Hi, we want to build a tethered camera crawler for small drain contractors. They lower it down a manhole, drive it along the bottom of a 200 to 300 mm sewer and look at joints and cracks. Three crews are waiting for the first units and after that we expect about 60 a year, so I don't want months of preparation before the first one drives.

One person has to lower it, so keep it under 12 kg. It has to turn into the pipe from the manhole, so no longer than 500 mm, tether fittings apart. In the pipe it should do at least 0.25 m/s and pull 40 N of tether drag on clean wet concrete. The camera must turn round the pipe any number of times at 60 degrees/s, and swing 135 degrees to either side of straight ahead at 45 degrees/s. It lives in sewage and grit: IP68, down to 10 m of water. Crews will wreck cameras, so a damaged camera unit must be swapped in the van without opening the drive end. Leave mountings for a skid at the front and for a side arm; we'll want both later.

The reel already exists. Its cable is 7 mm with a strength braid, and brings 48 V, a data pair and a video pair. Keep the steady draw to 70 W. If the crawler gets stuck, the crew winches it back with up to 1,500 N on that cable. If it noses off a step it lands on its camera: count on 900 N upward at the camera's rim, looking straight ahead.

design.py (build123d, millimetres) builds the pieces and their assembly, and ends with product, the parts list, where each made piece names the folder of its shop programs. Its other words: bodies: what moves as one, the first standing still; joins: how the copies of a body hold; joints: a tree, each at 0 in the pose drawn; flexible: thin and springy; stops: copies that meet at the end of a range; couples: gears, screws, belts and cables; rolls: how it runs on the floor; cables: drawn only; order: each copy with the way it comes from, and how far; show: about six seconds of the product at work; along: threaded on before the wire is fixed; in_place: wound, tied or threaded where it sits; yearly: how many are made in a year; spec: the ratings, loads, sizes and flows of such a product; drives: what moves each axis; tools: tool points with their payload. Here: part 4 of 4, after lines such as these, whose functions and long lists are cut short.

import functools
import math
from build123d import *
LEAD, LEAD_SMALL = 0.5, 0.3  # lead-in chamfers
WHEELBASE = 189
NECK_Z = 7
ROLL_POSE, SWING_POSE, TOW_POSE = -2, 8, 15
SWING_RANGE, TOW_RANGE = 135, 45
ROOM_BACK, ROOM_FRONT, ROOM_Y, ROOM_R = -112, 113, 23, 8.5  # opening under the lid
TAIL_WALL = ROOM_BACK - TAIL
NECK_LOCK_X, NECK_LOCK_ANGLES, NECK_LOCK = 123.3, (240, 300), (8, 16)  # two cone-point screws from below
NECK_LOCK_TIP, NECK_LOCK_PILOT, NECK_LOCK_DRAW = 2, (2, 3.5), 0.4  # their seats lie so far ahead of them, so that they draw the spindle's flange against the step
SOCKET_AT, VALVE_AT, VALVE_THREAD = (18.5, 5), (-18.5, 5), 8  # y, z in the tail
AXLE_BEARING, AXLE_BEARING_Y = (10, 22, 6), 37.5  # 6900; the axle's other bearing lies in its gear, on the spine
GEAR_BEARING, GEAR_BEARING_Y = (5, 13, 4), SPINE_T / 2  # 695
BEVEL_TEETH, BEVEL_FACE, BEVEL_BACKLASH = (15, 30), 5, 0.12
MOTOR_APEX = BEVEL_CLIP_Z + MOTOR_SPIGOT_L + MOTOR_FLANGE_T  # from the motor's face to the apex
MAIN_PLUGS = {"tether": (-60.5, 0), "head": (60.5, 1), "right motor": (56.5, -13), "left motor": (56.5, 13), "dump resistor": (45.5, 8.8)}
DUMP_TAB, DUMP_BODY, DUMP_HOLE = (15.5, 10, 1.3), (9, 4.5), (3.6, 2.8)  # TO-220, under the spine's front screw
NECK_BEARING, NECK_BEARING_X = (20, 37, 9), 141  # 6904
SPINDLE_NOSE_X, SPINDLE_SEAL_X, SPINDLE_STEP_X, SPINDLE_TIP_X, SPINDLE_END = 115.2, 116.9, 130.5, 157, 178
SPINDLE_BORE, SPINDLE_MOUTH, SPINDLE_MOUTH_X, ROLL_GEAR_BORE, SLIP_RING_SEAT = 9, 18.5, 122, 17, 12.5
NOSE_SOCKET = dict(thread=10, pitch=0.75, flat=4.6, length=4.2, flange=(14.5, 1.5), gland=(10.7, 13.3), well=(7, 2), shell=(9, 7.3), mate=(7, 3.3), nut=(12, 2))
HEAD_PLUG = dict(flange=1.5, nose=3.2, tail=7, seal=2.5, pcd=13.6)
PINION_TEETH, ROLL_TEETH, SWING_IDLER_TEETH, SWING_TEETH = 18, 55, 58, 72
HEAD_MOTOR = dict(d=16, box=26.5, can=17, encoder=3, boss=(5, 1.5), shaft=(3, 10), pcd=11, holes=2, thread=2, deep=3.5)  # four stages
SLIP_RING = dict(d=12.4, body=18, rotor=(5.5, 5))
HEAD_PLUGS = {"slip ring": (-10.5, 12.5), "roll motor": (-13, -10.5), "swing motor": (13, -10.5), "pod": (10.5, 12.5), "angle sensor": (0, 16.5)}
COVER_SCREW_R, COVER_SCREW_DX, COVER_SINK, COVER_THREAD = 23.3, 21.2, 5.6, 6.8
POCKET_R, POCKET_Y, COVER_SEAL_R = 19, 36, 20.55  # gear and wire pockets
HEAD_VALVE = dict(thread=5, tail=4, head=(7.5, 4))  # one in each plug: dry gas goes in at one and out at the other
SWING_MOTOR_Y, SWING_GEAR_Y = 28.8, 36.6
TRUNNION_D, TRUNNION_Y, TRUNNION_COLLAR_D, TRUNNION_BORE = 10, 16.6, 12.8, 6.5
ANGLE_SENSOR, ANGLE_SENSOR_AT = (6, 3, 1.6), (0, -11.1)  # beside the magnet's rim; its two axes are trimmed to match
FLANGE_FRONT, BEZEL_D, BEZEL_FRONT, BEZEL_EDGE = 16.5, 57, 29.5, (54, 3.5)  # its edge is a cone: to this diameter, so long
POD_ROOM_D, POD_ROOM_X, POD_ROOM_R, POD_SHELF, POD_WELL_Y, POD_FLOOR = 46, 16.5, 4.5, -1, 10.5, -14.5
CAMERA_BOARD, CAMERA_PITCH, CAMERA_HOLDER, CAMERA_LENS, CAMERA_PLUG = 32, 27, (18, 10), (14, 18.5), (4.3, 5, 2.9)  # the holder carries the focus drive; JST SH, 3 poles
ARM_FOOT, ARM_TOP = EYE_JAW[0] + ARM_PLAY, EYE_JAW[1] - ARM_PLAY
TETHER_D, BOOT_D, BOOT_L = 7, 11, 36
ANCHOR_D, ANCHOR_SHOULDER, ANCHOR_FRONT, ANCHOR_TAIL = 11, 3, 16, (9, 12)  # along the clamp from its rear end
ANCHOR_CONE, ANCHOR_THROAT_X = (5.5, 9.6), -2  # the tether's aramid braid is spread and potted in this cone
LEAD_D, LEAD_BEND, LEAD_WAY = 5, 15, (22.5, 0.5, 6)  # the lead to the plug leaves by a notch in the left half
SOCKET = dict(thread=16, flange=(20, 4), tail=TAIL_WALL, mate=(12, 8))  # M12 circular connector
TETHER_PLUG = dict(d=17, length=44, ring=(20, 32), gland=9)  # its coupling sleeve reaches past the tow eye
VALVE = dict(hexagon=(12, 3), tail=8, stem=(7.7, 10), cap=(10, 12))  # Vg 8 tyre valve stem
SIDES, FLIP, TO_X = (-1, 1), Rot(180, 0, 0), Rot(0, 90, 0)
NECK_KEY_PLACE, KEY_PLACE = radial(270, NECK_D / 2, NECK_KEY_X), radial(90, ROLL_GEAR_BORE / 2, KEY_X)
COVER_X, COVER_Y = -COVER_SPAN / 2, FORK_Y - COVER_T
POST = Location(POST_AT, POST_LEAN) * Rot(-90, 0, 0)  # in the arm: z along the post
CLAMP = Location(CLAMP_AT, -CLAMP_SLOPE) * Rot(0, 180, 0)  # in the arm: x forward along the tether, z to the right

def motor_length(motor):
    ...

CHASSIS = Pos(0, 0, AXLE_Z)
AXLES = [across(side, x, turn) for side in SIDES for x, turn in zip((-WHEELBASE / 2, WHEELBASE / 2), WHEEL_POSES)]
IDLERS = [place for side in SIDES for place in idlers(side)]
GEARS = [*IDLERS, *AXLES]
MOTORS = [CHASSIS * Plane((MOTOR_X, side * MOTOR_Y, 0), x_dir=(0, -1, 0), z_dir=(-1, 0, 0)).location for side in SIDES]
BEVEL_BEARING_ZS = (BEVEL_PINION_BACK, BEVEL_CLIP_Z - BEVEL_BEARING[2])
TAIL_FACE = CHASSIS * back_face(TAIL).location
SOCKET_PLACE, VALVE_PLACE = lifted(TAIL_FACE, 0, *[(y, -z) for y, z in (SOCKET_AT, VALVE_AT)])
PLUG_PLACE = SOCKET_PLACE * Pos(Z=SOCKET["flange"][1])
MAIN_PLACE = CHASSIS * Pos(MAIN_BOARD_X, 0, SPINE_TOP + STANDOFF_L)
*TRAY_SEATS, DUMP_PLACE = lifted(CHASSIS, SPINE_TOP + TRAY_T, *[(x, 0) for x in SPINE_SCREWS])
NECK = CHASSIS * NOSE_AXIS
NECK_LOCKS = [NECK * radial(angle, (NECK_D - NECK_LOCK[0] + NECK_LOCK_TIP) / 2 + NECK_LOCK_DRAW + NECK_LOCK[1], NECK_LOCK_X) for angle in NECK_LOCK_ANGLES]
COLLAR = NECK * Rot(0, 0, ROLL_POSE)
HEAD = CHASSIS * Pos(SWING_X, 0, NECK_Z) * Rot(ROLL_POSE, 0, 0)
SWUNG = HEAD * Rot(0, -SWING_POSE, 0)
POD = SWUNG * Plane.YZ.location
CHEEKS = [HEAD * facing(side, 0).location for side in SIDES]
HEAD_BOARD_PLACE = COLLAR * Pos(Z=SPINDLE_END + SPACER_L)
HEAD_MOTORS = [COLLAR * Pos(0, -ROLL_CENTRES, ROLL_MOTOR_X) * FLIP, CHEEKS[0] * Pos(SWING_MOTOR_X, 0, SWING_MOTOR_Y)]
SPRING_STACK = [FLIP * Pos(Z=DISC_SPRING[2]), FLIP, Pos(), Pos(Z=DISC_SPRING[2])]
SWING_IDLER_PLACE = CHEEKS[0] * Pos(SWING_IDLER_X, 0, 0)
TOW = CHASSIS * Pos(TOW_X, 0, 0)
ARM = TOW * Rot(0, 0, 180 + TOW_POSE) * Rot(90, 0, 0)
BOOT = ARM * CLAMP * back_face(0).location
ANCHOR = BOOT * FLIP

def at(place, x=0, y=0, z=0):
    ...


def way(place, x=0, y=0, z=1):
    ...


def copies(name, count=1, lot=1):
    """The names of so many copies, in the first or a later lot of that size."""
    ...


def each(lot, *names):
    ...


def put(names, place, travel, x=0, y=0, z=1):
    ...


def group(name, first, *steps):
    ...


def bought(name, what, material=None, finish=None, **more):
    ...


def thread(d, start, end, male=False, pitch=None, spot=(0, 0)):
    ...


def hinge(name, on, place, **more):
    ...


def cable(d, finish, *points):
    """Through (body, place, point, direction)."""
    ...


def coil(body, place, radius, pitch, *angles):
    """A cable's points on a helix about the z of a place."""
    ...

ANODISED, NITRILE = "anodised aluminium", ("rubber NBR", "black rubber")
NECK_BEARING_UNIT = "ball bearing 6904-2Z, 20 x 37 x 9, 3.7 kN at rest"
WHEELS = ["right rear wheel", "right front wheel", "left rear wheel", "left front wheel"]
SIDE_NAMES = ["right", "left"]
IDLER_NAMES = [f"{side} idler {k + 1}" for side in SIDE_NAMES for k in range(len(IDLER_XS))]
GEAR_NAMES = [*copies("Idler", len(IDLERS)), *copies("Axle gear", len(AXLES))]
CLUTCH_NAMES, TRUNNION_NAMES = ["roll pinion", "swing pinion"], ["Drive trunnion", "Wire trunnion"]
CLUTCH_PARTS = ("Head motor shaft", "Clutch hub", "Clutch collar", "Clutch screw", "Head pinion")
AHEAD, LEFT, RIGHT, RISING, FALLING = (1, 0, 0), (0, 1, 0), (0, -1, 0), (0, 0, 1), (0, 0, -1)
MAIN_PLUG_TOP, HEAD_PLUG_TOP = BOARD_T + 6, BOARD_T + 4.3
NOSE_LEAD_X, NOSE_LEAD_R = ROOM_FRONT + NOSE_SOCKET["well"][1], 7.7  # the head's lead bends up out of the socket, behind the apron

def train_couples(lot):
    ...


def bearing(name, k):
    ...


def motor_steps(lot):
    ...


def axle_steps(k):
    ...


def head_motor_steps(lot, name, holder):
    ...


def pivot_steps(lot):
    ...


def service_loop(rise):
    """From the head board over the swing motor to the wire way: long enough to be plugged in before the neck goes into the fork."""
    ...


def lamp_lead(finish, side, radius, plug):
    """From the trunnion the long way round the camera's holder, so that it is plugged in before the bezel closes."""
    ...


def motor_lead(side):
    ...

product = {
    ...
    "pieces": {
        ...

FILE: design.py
        **bought("Tether plug", "sealed cable plug M12 with long coupling sleeve, 6 poles, 60 V 4 A", "stainless steel 316", "stainless steel", grams=50, threads=[thread(SOCKET["mate"][0], 0, 1 - SOCKET["mate"][1], True, 1)]),
        **bought("Nose socket", "blind-mate panel socket, potted gas-tight, 8 poles, 30 V 2 A, M10 x 0.75 with flat", "brass, nickel plated", "nickel", grams=4,
                 threads=[thread(NOSE_SOCKET["thread"], 0, NOSE_SOCKET["length"], True, NOSE_SOCKET["pitch"])]),
        **bought("Socket nut", "thin panel nut M10 x 0.75", "brass, nickel plated", "nickel", grams=0.8, threads=[thread(NOSE_SOCKET["thread"], 0, NOSE_SOCKET["nut"][1], pitch=NOSE_SOCKET["pitch"])]),
        **bought("Head plug", "blind-mate flange plug, potted gas-tight, 8 poles, 30 V 2 A", "brass, nickel plated", "nickel", grams=5),
        **bought("Head valve", "flush gas fill valve M5, with face seal and sealing cap", "brass", "brass", grams=1.5, threads=[thread(HEAD_VALVE["thread"], 0, -HEAD_VALVE["tail"], True)]),
        **bought("Fill valve", "gas fill valve M8 x 1, Vg 8 stem, with face seal", "brass", "brass", grams=8,
                 threads=[thread(VALVE_THREAD, 0, -VALVE["tail"], True), thread(VALVE["stem"][0], VALVE["hexagon"][1], VALVE["hexagon"][1] + VALVE["stem"][1], True, 0.8)]),
        **bought("Valve cap", "valve cap Vg 8", "brass", "brass", grams=3.5, threads=[thread(VALVE["stem"][0], 0, VALVE["stem"][1] + LEAD, pitch=0.8)]),
        **bought("Desiccant", "silica gel pack 3 g, self-adhesive", "paper", "white plastic", grams=3), **bought("Head desiccant", "silica gel pack 0.5 g, self-adhesive", "paper", "white plastic", grams=0.5),
        **bought("Potting", "epoxy potting resin", "epoxy", "black plastic", grams=1), **bought("Boot", "adhesive-lined bend relief sleeve for 7 mm cable", "rubber CR", "black rubber"),
        # bearings and seals
        **{name: {"bought": f"BEARING {size}"} for joint, size in (("Axle", 6900), ("Gear", 695), ("Pinion", 6800), ("Swing", 6800))
           for name in (f"{joint} bearing inner", f"{joint} bearing outer")},
        **bought("Neck bearing inner", NECK_BEARING_UNIT, "bearing steel 100Cr6", "steel", grams=12), **bought("Neck bearing outer", NECK_BEARING_UNIT, "bearing steel 100Cr6", "steel", grams=25),
        **bought("Neck bush", "wrapped composite bush 16 x 18 x 10", "mild steel strip with sintered bronze and PTFE lining", "tin-plated steel", grams=4),

        **bought("Axle seal", "rotary shaft seal 14 x 22 x 4, two lips, nbr", *NITRILE), **bought("Neck seal", "rotary shaft seal 25 x 32 x 4, two lips, nbr", *NITRILE),
        **bought("Swing seal", "rotary shaft seal 10 x 17 x 3, two lips, nbr", *NITRILE), **bought("Lid seal", "O-ring 170 x 1.5, nbr", *NITRILE), **bought("Cheek seal", "O-ring 75 x 1, nbr", *NITRILE),
        **bought("Cartridge seal", "ORING 30x1.5"), **bought("Spindle seal", "ORING 21x1.5"), **bought("Collar seal", "ORING 51x1.5"), **bought("Pod seal", "ORING 49x1.5"),
        **bought("Plug seal", "ORING 14x1.5"), **bought("Window seal", "ORING 24x1"), **bought("Sleeve seal", "ORING 21x1"), **bought("Trunnion seal", "ORING 8x1"),
        **bought("Outer light seal", "ORING 50x1"), **bought("Inner light seal", "ORING 33x1"), **bought("Socket seal", "ORING 11x1"), **bought("Head plug seal", "ORING 7x1"),
        # fasteners; screws, nuts and the stud go in with a medium thread lock
        **{name: {"bought": f"shaft circlip DIN 471 {size}", "material": "spring steel", "finish": "blackened steel", "flexible": True}
           for name, size in (("Axle circlip", "10 x 1"), ("Pinion circlip", "10 x 1"), ("Idler circlip", "5 x 0.6"), ("Spindle circlip", "17 x 1"))},
        **bought("Cartridge clip", "spiral retaining ring for a 22 mm bore, 1 thick", "spring steel", "steel", flexible=True),
        **{name: {"bought": f"slotted spring pin ISO 8752 {size}, heavy duty", "material": "stainless spring steel 301", "finish": "stainless steel"}
           for name, size in (("Hub pin", "3 x 16"), ("Drive pin", "3 x 16"), ("Bevel pin", "3 x 16"), ("Neck key", "3 x 6"))},
        **bought("Wheel screw", "low head cap screw DIN 7984 M6 x 10, A2", "stainless steel 304", "stainless steel", threads=[thread(6, 0, -10, True)]),
        **bought("Neck screw", "cone point set screw ISO 4027 M8 x 16, A2", "stainless steel 304", "stainless steel", threads=[thread(NECK_LOCK[0], 0, (NECK_LOCK[0] - NECK_LOCK_TIP) / 2 - NECK_LOCK[1], True, 1.25)]),
        **bought("Cover screw", "countersunk cross-head screw ISO 7046 M3 x 8, A2", "stainless steel 304", "stainless steel", threads=[thread(3, (3 - COVER_SINK) / 2, -8, True)]),
        **bought("Board spacer", "round spacer M2 x 3, plain, outside 4", "PA6", "white plastic"),
        **{name: {"bought": size, "finish": "stainless steel", "material": "stainless steel 304"} for name, size in {
            "Lid screw": "ISO4762 M4x12", "Nose screw": "ISO7380 M5x6", "Cartridge screw": "ISO10642 M3x8", "Bezel screw": "ISO7045 M3x10",
            "Eye screw": "ISO4762 M5x14", "Ear screw": "ISO7380 M5x12", "Swivel bolt": "ISO4762 M6x40", "Post stud": "ROD M6x22", "Post nut": "DIN1587 M6",
            "Clamp bolt": "ISO4017 M5x16", "Clamp washer": "ISO7089 M5", "Clamp screw": "ISO4762 M3x10", "Lid dowel": "ISO2338 3x8",
            "Swivel stop": "ISO2338 5x14", "Post pin": "ISO2338 3x24", "Elbow pin": "ISO2338 4x16"}.items()},
        **{name: {"bought": size} for name, size in {
            "Spine screw": "ISO4762 M3x45", "Bracket screw": "ISO4762 M3x12", "Drive motor screw": "ISO10642 M2.5x8", "Flange screw": "ISO4762 M2.5x20", "Main board screw": "ISO7045 M3x6",
            "Collar screw": "ISO10642 M3x14", "Carrier screw": "ISO4762 M2.5x16", "Head board screw": "ISO7045 M2x8", "Head motor screw": "ISO10642 M2x5", "Clutch screw": "ISO4026 M2x3",
            "Mount screw": "ISO10642 M2.5x6", "Trunnion screw": "ISO4026 M3x6", "Camera screw": "ISO7045 M2x5", "Retainer screw": "ISO10642 M2x5", "Lamp board screw": "ISO7045 M2x4",
            "Head plug screw": "ISO7045 M2x5", "Standoff": "STANDOFF M3x8", "Spine dowel": "ISO2338 3x10", "Bracket dowel": "ISO2338 3x14", "Key pin": "ISO2338 2x3",
            "Swing pin": "ISO2338 4x8", "Stop pin": "ISO2338 2x6", "Sleeve screw": "ISO10642 M2x4"}.items()},
    },
    "bodies": {
        "frame": ["Body-1"],
        **{name: [*each(k, "Wheel disc", "Tyre", "Hub", "Hub pin", "Axle", "Drive pin", "Axle circlip", "Axle bearing inner", "Grit washer", "Axle gear"), f"Gear bearing outer-{len(IDLERS) + k}",
                  *copies("Wheel screw", 2, k), *(each((k + 1) // 2, "Bevel wheel", "Bevel pin") if k % 2 else [])] for k, name in enumerate(WHEELS, 1)},
        **{name: each(k, "Idler", "Gear bearing outer") for k, name in enumerate(IDLER_NAMES, 1)},
        **{f"{side} motor": [*each(k, "Drive motor shaft", "Bevel pinion", "Pinion spacer", "Pinion circlip"), *copies("Pinion bearing inner", 2, k)] for k, side in enumerate(SIDE_NAMES, 1)},
        "head roll": [*each(1, "Fork", "Collar", "Collar seal", "Carrier", "Head board", "Slip ring rotor", "Swing mount", "Swing pin", "Stop pin", "Angle sensor"),
                      *each(1, "Neck bearing outer", "Neck bush", "Head desiccant"),
                      *[copy for k in (1, 2) for copy in each(k, "Neck seal", "Collar screw", "Board spacer", "Head board screw", "Head motor", "Cheek cover", "Cheek seal", "Top plug",
                                                              "Plug seal", "Head valve", "Mount screw", "Sleeve", "Sleeve seal", "Swing bearing outer")],
                      *copies("Carrier screw", 3), *copies("Head motor screw", 4), *copies("Cover screw", 12), *copies("Swing seal", 4), *copies("Sleeve screw", 4)],
        "pod swing": [*each(1, "Pod", "Bezel", "Pod seal", "Camera", "Lens window", "Window seal", "Retainer", "Lamp board", "Drive trunnion", "Wire trunnion", "Swing gear", "Angle magnet"),
                      *each(1, "Light window", "Outer light seal", "Inner light seal", "Lamp pad"),
                      *[copy for k in (1, 2) for copy in each(k, "Swing bearing inner", "Trunnion seal", "Trunnion screw", "Lamp board screw")],
                      *copies("Camera screw", 4), *copies("Bezel screw", 4), *copies("Retainer screw", 3)],
        **{name: [*each(k, *CLUTCH_PARTS), *copies("Clutch spring", len(SPRING_STACK), k)] for k, name in enumerate(CLUTCH_NAMES, 1)},
        "swing idler": ["Swing idler-1"],
        "tow swivel": [*each(1, "Tow arm", "Post pin", "Elbow pin", "Tow link", "Post stud", "Post nut", "Right clamp", "Left clamp", "Clamp bolt", "Clamp washer", "Anchor", "Potting", "Boot"), *copies("Clamp screw", 3)],
    },
    "joins": [
        *[[*each(k, "Tyre", "Wheel disc"), "overmould"] for k in range(1, 5)],
        *[[*each(k, *pair), "press"] for k in range(1, 5) for pair in (("Hub pin", "Hub"), ("Drive pin", "Axle"), ("Axle bearing inner", "Axle"))],
        *[[seal, f"Cartridge-{k}", "press"] for k in range(1, 5) for seal in copies("Axle seal", 2, k)],
        *[[f"Gear bearing outer-{k}", gear, "press"] for k, gear in enumerate(GEAR_NAMES, 1)],
        *[[ring, f"Bevel pinion-{k}", "press"] for k in (1, 2) for ring in copies("Pinion bearing inner", 2, k)],
        *[[pin, "Spine-1", "press"] for pin in copies("Gear pin", 7)],
        *[[dowel, "Body-1", "press"] for dowel in (*copies("Lid dowel", 2), *copies("Spine dowel", 2), *copies("Bracket dowel", 4))],
        *[[pin, "Tow eye-1", "press"] for pin in copies("Swivel stop", 2)],
        *[[standoff, "Tray-1", "press"] for standoff in copies("Standoff", 4)],  # they clinch in the sheet by a head and a groove
        *[[*each(k, "Bevel pin", "Bevel wheel"), "press"] for k in (1, 2)],
        *[[f"Swing bearing inner-{k}", f"{name}-1", "press"] for k, name in enumerate(TRUNNION_NAMES, 1)],
        *[[seal, f"Sleeve-{k}", "press"] for k in (1, 2) for seal in copies("Swing seal", 2, k)],
        *[[ring, "Collar-1", "press"] for ring in ("Neck bearing outer-1", *copies("Neck seal", 2))],
        *[[*each(1, *pair), "press"] for pair in (("Neck key", "Spindle"), ("Key pin", "Spindle"), ("Neck bush", "Carrier"), ("Swing pin", "Fork"), ("Stop pin", "Fork"),
                                                  ("Post pin", "Tow arm"), ("Elbow pin", "Tow arm"))],
        ["Swing gear-1", "Drive trunnion-1", "glue"],  # this and the clutch hubs by a retaining compound that a puller parts again
        *[[*each(k, "Clutch hub", "Head motor shaft"), "glue"] for k in (1, 2)],
        *[[*each(1, *pair), "glue"] for pair in (("Desiccant", "Body"), ("Head desiccant", "Fork"), ("Slip ring", "Spindle"), ("Home magnet", "Slip ring"), ("Angle magnet", "Wire trunnion"),
                                                 ("Lamp pad", "Lamp board"), ("Potting", "Anchor"), ("Boot", "Anchor"))],
        ["Slip ring rotor-1", "Head board-1", "glue"],  # by a bead of silicone, which yields and peels
        ["Angle sensor-1", "Sleeve-2", "glue"], ["Anchor-1", "Right clamp-1", "clamp"],
    ],
    "joints": [
        *[hinge(name, "frame", axle * Pos(Z=AXLE_BEARING_Y)) for name, axle in zip(WHEELS, AXLES)],
        *[hinge(name, "frame", idler * Pos(Z=GEAR_BEARING_Y + GEAR_BEARING[2] / 2)) for name, idler in zip(IDLER_NAMES, IDLERS)],
        *[hinge(f"{side} motor", "frame", motor * Pos(Z=MOTOR_APEX - BEVEL_BEARING_ZS[1])) for side, motor in zip(SIDE_NAMES, MOTORS)],
        hinge("head roll", "frame", NECK * Pos(Z=NECK_BEARING_X + NECK_BEARING[2])),
        hinge("pod swing", "head roll", CHEEKS[0], range=[-SWING_RANGE - SWING_POSE, SWING_RANGE - SWING_POSE]),
        *[hinge(name, "head roll", motor) for name, motor in zip(CLUTCH_NAMES, HEAD_MOTORS)],
        hinge("swing idler", "head roll", SWING_IDLER_PLACE * Pos(Z=SWING_GEAR_Y)),
        hinge("tow swivel", "frame", TOW * Pos(Z=(ARM_FOOT + ARM_TOP) / 2), slack=True, range=[side * TOW_RANGE - TOW_POSE for side in SIDES]),
    ],
    "stops": [{"joint": "tow swivel", "at": side * TOW_RANGE - TOW_POSE, "between": ["Tow arm-1", f"Swivel stop-{k}"]} for k, side in enumerate(SIDES, 1)],
    "couples": [
        *[{"follows": f"{side} motor", "drive": f"{side} rear wheel", "ratio": BEVEL_TEETH[1] / BEVEL_TEETH[0], "between": each(k, "Bevel pinion", "Bevel wheel")} for k, side in enumerate(SIDE_NAMES, 1)],
        *train_couples(1), *train_couples(2),
        {"follows": "roll pinion", "drive": "head roll", "ratio": -ROLL_TEETH / PINION_TEETH, "between": ["Head pinion-1", "Roll gear-1"]},
        {"follows": "swing idler", "drive": "pod swing", "ratio": -SWING_TEETH / SWING_IDLER_TEETH, "between": ["Swing idler-1", "Swing gear-1"]},
        {"follows": "swing pinion", "drive": "swing idler", "ratio": -SWING_IDLER_TEETH / PINION_TEETH, "between": ["Head pinion-2", "Swing idler-1"]},
    ],
    "rolls": {"along": [1, 0, 0], "wheels": [[name, f"Tyre-{k}"] for k, name in enumerate(WHEELS, 1)]},
    "drives": [
        *[{"joint": f"{side} rear wheel", "by": each(k, "Drive motor", "Drive motor shaft"), "rated": 2, "peak": 3, "speed": 312} for k, side in enumerate(SIDE_NAMES, 1)],
        # the clutches slip at 0.9 N m of roll and 1.2 N m of swing
        {"joint": "head roll", "by": each(1, "Head motor", "Head motor shaft"), "rated": 0.5, "peak": 0.8, "speed": 60},
        {"joint": "pod swing", "by": each(2, "Head motor", "Head motor shaft"), "rated": 0.3, "peak": 0.4, "speed": 45},
    ],
    "tools": [{"on": "Bezel-1", "at": at(POD, z=BEZEL_FRONT), "payload_kg": 0}],  # it carries nothing but its camera
    # Rails. The tether brings 48 V, 2 A, with an RS-485 pair and a video pair, each on a suppressor; the stop button on its reel cuts the 48 V, and the controller stops on a lost link.
    # Main board, behind a 2 A fuse: 24 V 2.5 A for the two DRV8871 bridges, which limit each drive motor to 1.15 A, 12 V for the head through an electronic fuse that limits it to 1.7 A,
    # 3.3 V 0.15 A for controller, inclinometer, pressure sensor, video driver and the drive encoders. Each motor lead carries the winding and its encoder. A THS4521 sends the video up the
    # tether as a balanced signal, to a floating receiver on the reel.
    # Hauled back, the motors feed the 24 V rail. At 28 V a chopper that needs no other supply switches the dump resistor in, and from about 0.45 m/s the tyres skid.
    # Head board, fed 12 V through the nose socket and the slip ring: a TB6612 for the roll and the swing motor, a TPS54202 that gives the lamp 0.73 A at 8.8 V, for about 1020 lm, behind a 1 A
    # fuse, 12 V for the camera behind a 0.2 A PTC, and 3.3 V for its controller, both encoders, the home switch, the angle sensor, the head's own pressure sensor and the lamp's thermistor,
    # by which it dims the lamp above 60 degrees C. There is no brake and no fan.
    # The pod loom has seven 0.6 mm wires: three to the camera, two to the lamp, two to the thermistor. It is fed in from the fork: its three JST SH plugs, 4.9 across the corners at most,
    # pass the trunnion one after the other. The slip ring's plug passes the neck bush and the head board's slot; its fixed leads are soldered to the head plug.
    # The swing motor's lead, the pod loom and the sensor's lead are plugged in before the neck goes into the fork.
    # The tether ends in the anchor, and a thin lead with slack for the whole swivel runs on to the plug: bolt and plug undone, the crawler is free of its reel.
    "cables": [
        cable(TETHER_D, "#8f9ba3 plastic", ("tow swivel", Pos(), (-521, -95, TETHER_D / 2), (1, 1.6, 0)), ("tow swivel", Pos(), (-497, -68, 8), (1, 0.6, 0.2)),
              ("tow swivel", Pos(), (-435, -52, 22), (1, 0.15, 0.25)), ("tow swivel", Pos(), (-355, -44, 42), (1, 0.05, 0.3)), ("tow swivel", BOOT, (0, 0, BOOT_L), FALLING),
              ("tow swivel", ANCHOR, (0, 0, ANCHOR_THROAT_X), RISING)),
        cable(LEAD_D, "#8f9ba3 plastic", *coil("tow swivel", ARM * CLAMP * Pos(ANCHOR_FRONT, 0, -LEAD_BEND) * Rot(-90, 0, 0), LEAD_BEND, 0, 270, 300, 330),
              ("tow swivel", CHASSIS, (-232, 24, 23), (0.2, 1, -0.25)), ("frame", CHASSIS, (-213, 39, 15), (1, 0, -0.3)), ("frame", CHASSIS, (-193, 28.5, 8.5), (1, -0.9, -0.25)),
              ("frame", PLUG_PLACE, (0, 0, TETHER_PLUG["length"]), FALLING), ("frame", PLUG_PLACE, (0, 0, TETHER_PLUG["length"] - TETHER_PLUG["gland"]), FALLING)),
        cable(2.5, "black rubber", ("frame", SOCKET_PLACE, (0, 0, -TAIL_WALL), FALLING), ("frame", CHASSIS, (ROOM_BACK + 9, SOCKET_AT[0] - 1, 14), RISING),
              ("frame", CHASSIS, (ROOM_BACK + 12, 10, 32), (0.4, -0.4, 1)), ("frame", MAIN_PLACE, (MAIN_PLUGS["tether"][0] - 8.5, 2.5, MAIN_PLUG_TOP + 8.5), (1, -0.35, 0)),
              ("frame", MAIN_PLACE, (*MAIN_PLUGS["tether"], MAIN_PLUG_TOP), FALLING)),
        motor_lead(-1), motor_lead(1),
        cable(2.5, "black rubber", ("frame", MAIN_PLACE, (*MAIN_PLUGS["head"], MAIN_PLUG_TOP), RISING), ("frame", MAIN_PLACE, (MAIN_PLUGS["head"][0] + 8.5, 0, MAIN_PLUG_TOP + 8.5), AHEAD),
              ("frame", CHASSIS, (WHEELBASE / 2 + 3, 0, 40), AHEAD), ("frame", CHASSIS, (NOSE_LEAD_X - NOSE_LEAD_R, 0, 30), FALLING),
              *coil("frame", CHASSIS * Plane.XZ.location * Pos(NOSE_LEAD_X, NECK_Z + NOSE_LEAD_R), NOSE_LEAD_R, 0, 180, 225, 270)),
        cable(1.5, "black rubber", ("frame", MAIN_PLACE, (*MAIN_PLUGS["dump resistor"], MAIN_PLUG_TOP), RISING), ("frame", CHASSIS, (32, 8, 40.6), AHEAD), ("frame", CHASSIS, (46, 6, 40), AHEAD),
              ("frame", CHASSIS, (54, 4, 30), (0.2, -0.2, -1)), ("frame", DUMP_PLACE, (DUMP_HOLE[1] - DUMP_TAB[0] - 4, 0, DUMP_BODY[1] / 2), AHEAD),
              ("frame", DUMP_PLACE, (DUMP_HOLE[1] - DUMP_TAB[0], 0, DUMP_BODY[1] / 2), AHEAD)),
        cable(2.5, "black rubber", ("frame", NECK, (0, 0, SPINDLE_MOUTH_X + HEAD_PLUG["tail"]), RISING), ("frame", NECK, (0, 0, SPINDLE_END - SLIP_RING["body"]), RISING)),
        cable(1.8, "black rubber", ("head roll", COLLAR, (0, 0, SPINDLE_END + SLIP_RING["rotor"][1]), RISING), ("head roll", HEAD_BOARD_PLACE, (-1.8, 2.1, 7), (-0.55, 0.65, 0.5)),
              ("head roll", HEAD_BOARD_PLACE, (-6.7, 7.9, 11.2), (-0.65, 0.75, 0)), ("head roll", HEAD_BOARD_PLACE, (*HEAD_PLUGS["slip ring"], HEAD_PLUG_TOP), FALLING)),
        cable(1.5, "black rubber", ("head roll", HEAD_MOTORS[0], (1 / 2 - HEAD_MOTOR["d"] / 2, 0, 1.5 - motor_length(HEAD_MOTOR)), (-1, 0, 0.3)), ("head roll", HEAD_BOARD_PLACE, (-13, -16, 19), FALLING),
              ("head roll", HEAD_BOARD_PLACE, (*HEAD_PLUGS["roll motor"], HEAD_PLUG_TOP), FALLING)),
        cable(1.5, "black rubber", ("head roll", HEAD_MOTORS[1], (4, -3, -motor_length(HEAD_MOTOR)), FALLING), ("head roll", HEAD_BOARD_PLACE, (22.4, -7.7, 22), RIGHT),
              *coil("head roll", HEAD_BOARD_PLACE * Pos(14.3, -14, 22.5) * FLIP, 4.7, 3, *range(45, 901, 45)), ("head roll", HEAD_BOARD_PLACE, (10.5, -10.2, 12.5), (0.2, 0.35, -0.9)),
              ("head roll", HEAD_BOARD_PLACE, (*HEAD_PLUGS["swing motor"], HEAD_PLUG_TOP), FALLING)),
        cable(1.9, "grey plastic", ("head roll", HEAD_BOARD_PLACE, (*HEAD_PLUGS["pod"], HEAD_PLUG_TOP), RISING), *service_loop(0),
              ("head roll", HEAD, (-28, POCKET_Y + 2, 12), AHEAD), ("head roll", HEAD, (-8, COVER_Y - 1.05, 0), AHEAD), ("head roll", HEAD, (-4.3, COVER_Y - 1.05, 0), AHEAD),
              ("head roll", HEAD, (1.5, COVER_Y - 6.85, 0), RIGHT), ("pod swing", SWUNG, (-1.4, TRUNNION_Y + 5, 0), (-0.2, -1, 0)), ("pod swing", SWUNG, (-2.2, TRUNNION_Y - 1, 0), (-0.1, -1, 0)),
              ("pod swing", SWUNG, (POD_SHELF - CAMERA_PLUG[2] / 2, CAMERA_PLUG[0] / 2, 0), RIGHT)),
        cable(1.2, "black rubber", ("head roll", HEAD_BOARD_PLACE, (*HEAD_PLUGS["angle sensor"], HEAD_PLUG_TOP), RISING), *service_loop(1.7)[2:],
              ("head roll", HEAD, (-37, POCKET_Y + 0.8, 1), (1, 0, -1)), ("head roll", HEAD, (ANGLE_SENSOR_AT[0] - ANGLE_SENSOR[0] / 2, POCKET_Y + 0.8, ANGLE_SENSOR_AT[1]), AHEAD)),
        lamp_lead("red plastic", -1, 15.5, "lamp"), lamp_lead("white plastic", 1, 14, "thermistor"),
    ],
    "order": [
        {"put": ["Body-1"]},
        put(copies("Spine dowel", 2), CHASSIS, 50), put(copies("Lid dowel", 2), CHASSIS, 6), put("Desiccant-1", CHASSIS, 55), put("Socket-1", TAIL_FACE, 12), put("Fill valve-1", TAIL_FACE, 10),
        group("nose socket", "Nose socket-1", put("Socket seal-1", NECK, 9)), put("@nose socket", NECK, 9, z=-1), put("Socket nut-1", NECK, 14),
        *motor_steps(1), *motor_steps(2), put(copies("Bracket dowel", 4), CHASSIS, 52), put(copies("Bracket screw", 4), CHASSIS, 52),
        *[group(f"gear {k}", gear, put(bearing("Gear", k), place, 5, z=-1)) for k, (gear, place) in enumerate(zip(GEAR_NAMES, GEARS), 1)],
        group("gear cassette", "Spine-1", put(copies("Gear pin", 7), CHASSIS, 14, *RIGHT), *[put(f"@gear {k}", place, 8) for k, place in enumerate(GEARS, 1)],
              *[put(copies("Idler circlip", 5, lot), CHASSIS, 4, 0, side, 0) for lot, side in enumerate(SIDES, 1)]),
        put("@gear cassette", CHASSIS, 48),
        *[step for k in range(1, 5) for step in axle_steps(k)],
        group("board tray", "Tray-1", put(copies("Standoff", 4), CHASSIS, 10, z=-1)), put("@board tray", CHASSIS, 28), put("Dump resistor-1", CHASSIS, 8),
        put(copies("Spine screw", 4), CHASSIS, 52),
        put("Main board-1", CHASSIS, 6), put(copies("Main board screw", 4), CHASSIS, 8),
        group("light ring", "Light window-1", put("Outer light seal-1", POD, 4, z=-1), put("Inner light seal-1", POD, 4, z=-1)),
        group("bezel", "Bezel-1", put("@light ring", POD, 18, z=-1), put("Lens window-1", POD, 15, z=-1), put("Window seal-1", POD, 15, z=-1), put("Retainer-1", POD, 13, z=-1),
              put(copies("Retainer screw", 3), POD, 15, z=-1), put("Lamp board-1", POD, 10, z=-1), put(copies("Lamp board screw", 2), POD, 15, z=-1), put("Lamp pad-1", POD, 10, z=-1)),
        group("carrier", "Carrier-1", put("Neck bush-1", NECK, 12)), *head_motor_steps(1, "roll drive", "@carrier"), *head_motor_steps(2, "swing drive", "Swing mount-1"),
        group("spindle", "Spindle-1", put("Spindle seal-1", NECK, 4, z=-1), put("Key pin-1", NECK, 5, 0, 1, 0), put("Neck key-1", NECK * NECK_KEY_PLACE, 5)),
        group("head plug", "Head plug-1", put("Head plug seal-1", NECK, 7)),
        group("neck", "Collar-1", *[put(seal, NECK, 10, z=-1) for seal in copies("Neck seal", 2)], put(bearing("Neck", 1), NECK, 46), put("@spindle", NECK, 50, z=-1),
              put("Roll gear-1", NECK, 36), put("Spindle circlip-1", NECK, 32), put(["Slip ring-1", "Slip ring rotor-1"], NECK, 26), put("@head plug", NECK, 16, z=-1),
              put(copies("Head plug screw", 2), NECK, 12, z=-1), put("Home magnet-1", NECK, 8), put("@roll drive", NECK, 36), put(copies("Carrier screw", 3), NECK, 40),
              put(copies("Board spacer", 2), NECK, 8), put("Head board-1", NECK, 30), put(copies("Head board screw", 2), NECK, 12), put("Collar seal-1", NECK, 58)),
        *pivot_steps(1), *pivot_steps(2),
        group("head", "Fork-1", put(["Swing pin-1", "Stop pin-1"], CHEEKS[0], 12), put("Pod-1", HEAD, 60, *AHEAD),
              *[put(names, CHEEKS[k - 1], 27) for k, side in enumerate(SIDE_NAMES, 1) for names in (f"@{side} pivot", copies("Sleeve screw", 2, k))],
              put("Swing gear-1", CHEEKS[0], 8), put(each(1, "Angle magnet", "Angle sensor", "Head desiccant"), CHEEKS[1], 8),
              put(copies("Trunnion screw", 2), POD, 30), put("Camera-1", POD, 38), put(copies("Camera screw", 4), POD, 36), put("Pod seal-1", POD, 18), put("@bezel", POD, 20),
              put(copies("Bezel screw", 4), POD, 25), put("@swing drive", CHEEKS[0], 62), put(copies("Mount screw", 2), CHEEKS[0], 14), put("Swing idler-1", CHEEKS[0], 8),
              put("@neck", NECK, 62, z=-1), put("Collar screw-1", CHEEKS[0], 22), put("Collar screw-2", CHEEKS[1], 22),
              *[put(names, CHEEKS[k - 1], 10) for k in (1, 2) for names in (f"Cheek seal-{k}", f"Cheek cover-{k}", copies("Cover screw", 6, k))],
              put(copies("Plug seal", 2), HEAD, 6), put(copies("Top plug", 2), HEAD, 14), put(copies("Head valve", 2), HEAD, 14)),
        put(copies("Nose screw", 2), NECK, 8), put("@head", NECK, 16), *[put(f"Neck screw-{k}", place, 34) for k, place in enumerate(NECK_LOCKS, 1)],
        put("Lid seal-1", CHASSIS, 8), put("Lid-1", CHASSIS, 12), put(copies("Lid screw", 4), CHASSIS, 26),
        *[group(name, f"Wheel disc-{k}", put(f"Tyre-{k}", AXLES[k - 1], 24)) for k, name in enumerate(WHEELS, 1)],  # the tyre is cured onto the disc, not pushed on
        *[put(names, AXLES[k - 1], 24) for k, name in enumerate(WHEELS, 1) for names in (f"@{name}", copies("Wheel screw", 2, k))],
        group("tow eye", "Tow eye-1", put(copies("Swivel stop", 2), TOW, 8)),
        put("@tow eye", TAIL_FACE, 15), put([*copies("Eye screw", 2), "Ear screw-1"], TAIL_FACE, 28), put("Valve cap-1", TAIL_FACE, 12),
        group("tow gear", "Tow arm-1", put(["Post pin-1", "Elbow pin-1"], ARM, 20), put("Swivel bush-1", TOW, 30), put("Post stud-1", ARM * POST, 13), put("Tow link-1", ARM * POST, 20), put("Post nut-1", ARM * POST, 8)),
        group("tether end", "Anchor-1", {"put": ["Potting-1"], "in_place": "poured"}, put("Boot-1", BOOT, 14)),
        group("tether clamp", "Left clamp-1", put("@tether end", ARM * CLAMP, 12), put("Right clamp-1", ARM * CLAMP, 10), put(copies("Clamp screw", 2), ARM * CLAMP, 14),
              put("Clamp screw-3", ARM * CLAMP, 14, z=-1)),
        put("@tow gear", ARM, 24, *AHEAD), put("Swivel bolt-1", TOW, 42), put("Tether plug-1", TAIL_FACE, 10),
        put("@tether clamp", BOOT, 20), put("Clamp washer-1", ARM * CLAMP, 4), put("Clamp bolt-1", ARM * CLAMP, 18),
    ],
    "show": [
        {"light": True, "move": {"roll": 300}, "seconds": 2},
        {"move": {"pod swing": 82}, "seconds": 1.5},
        {"move": {"head roll": 360}, "seconds": 3, "steady": True},
        {"move": {"pod swing": -90}, "seconds": 1.5},
        {"move": {"pod swing": 0, "roll": 450}, "seconds": 1.5},
    ],
    "spec": {
        "grams": 8400,
        "volts": 48, "watts": 70, "ip": 68,
        "loads": [{"on": "Right clamp-1", "newtons": 1500, "way": way(ARM, *AHEAD), "at": at(BOOT)},  # a stuck crawler, winched back along the pipe
                  {"on": "Bezel-1", "newtons": 900, "way": list(RISING), "at": at(POD, 0, -BEZEL_D / 2, BEZEL_FRONT - BEZEL_EDGE[1])}],  # it noses off a step and lands on its head
    },
}
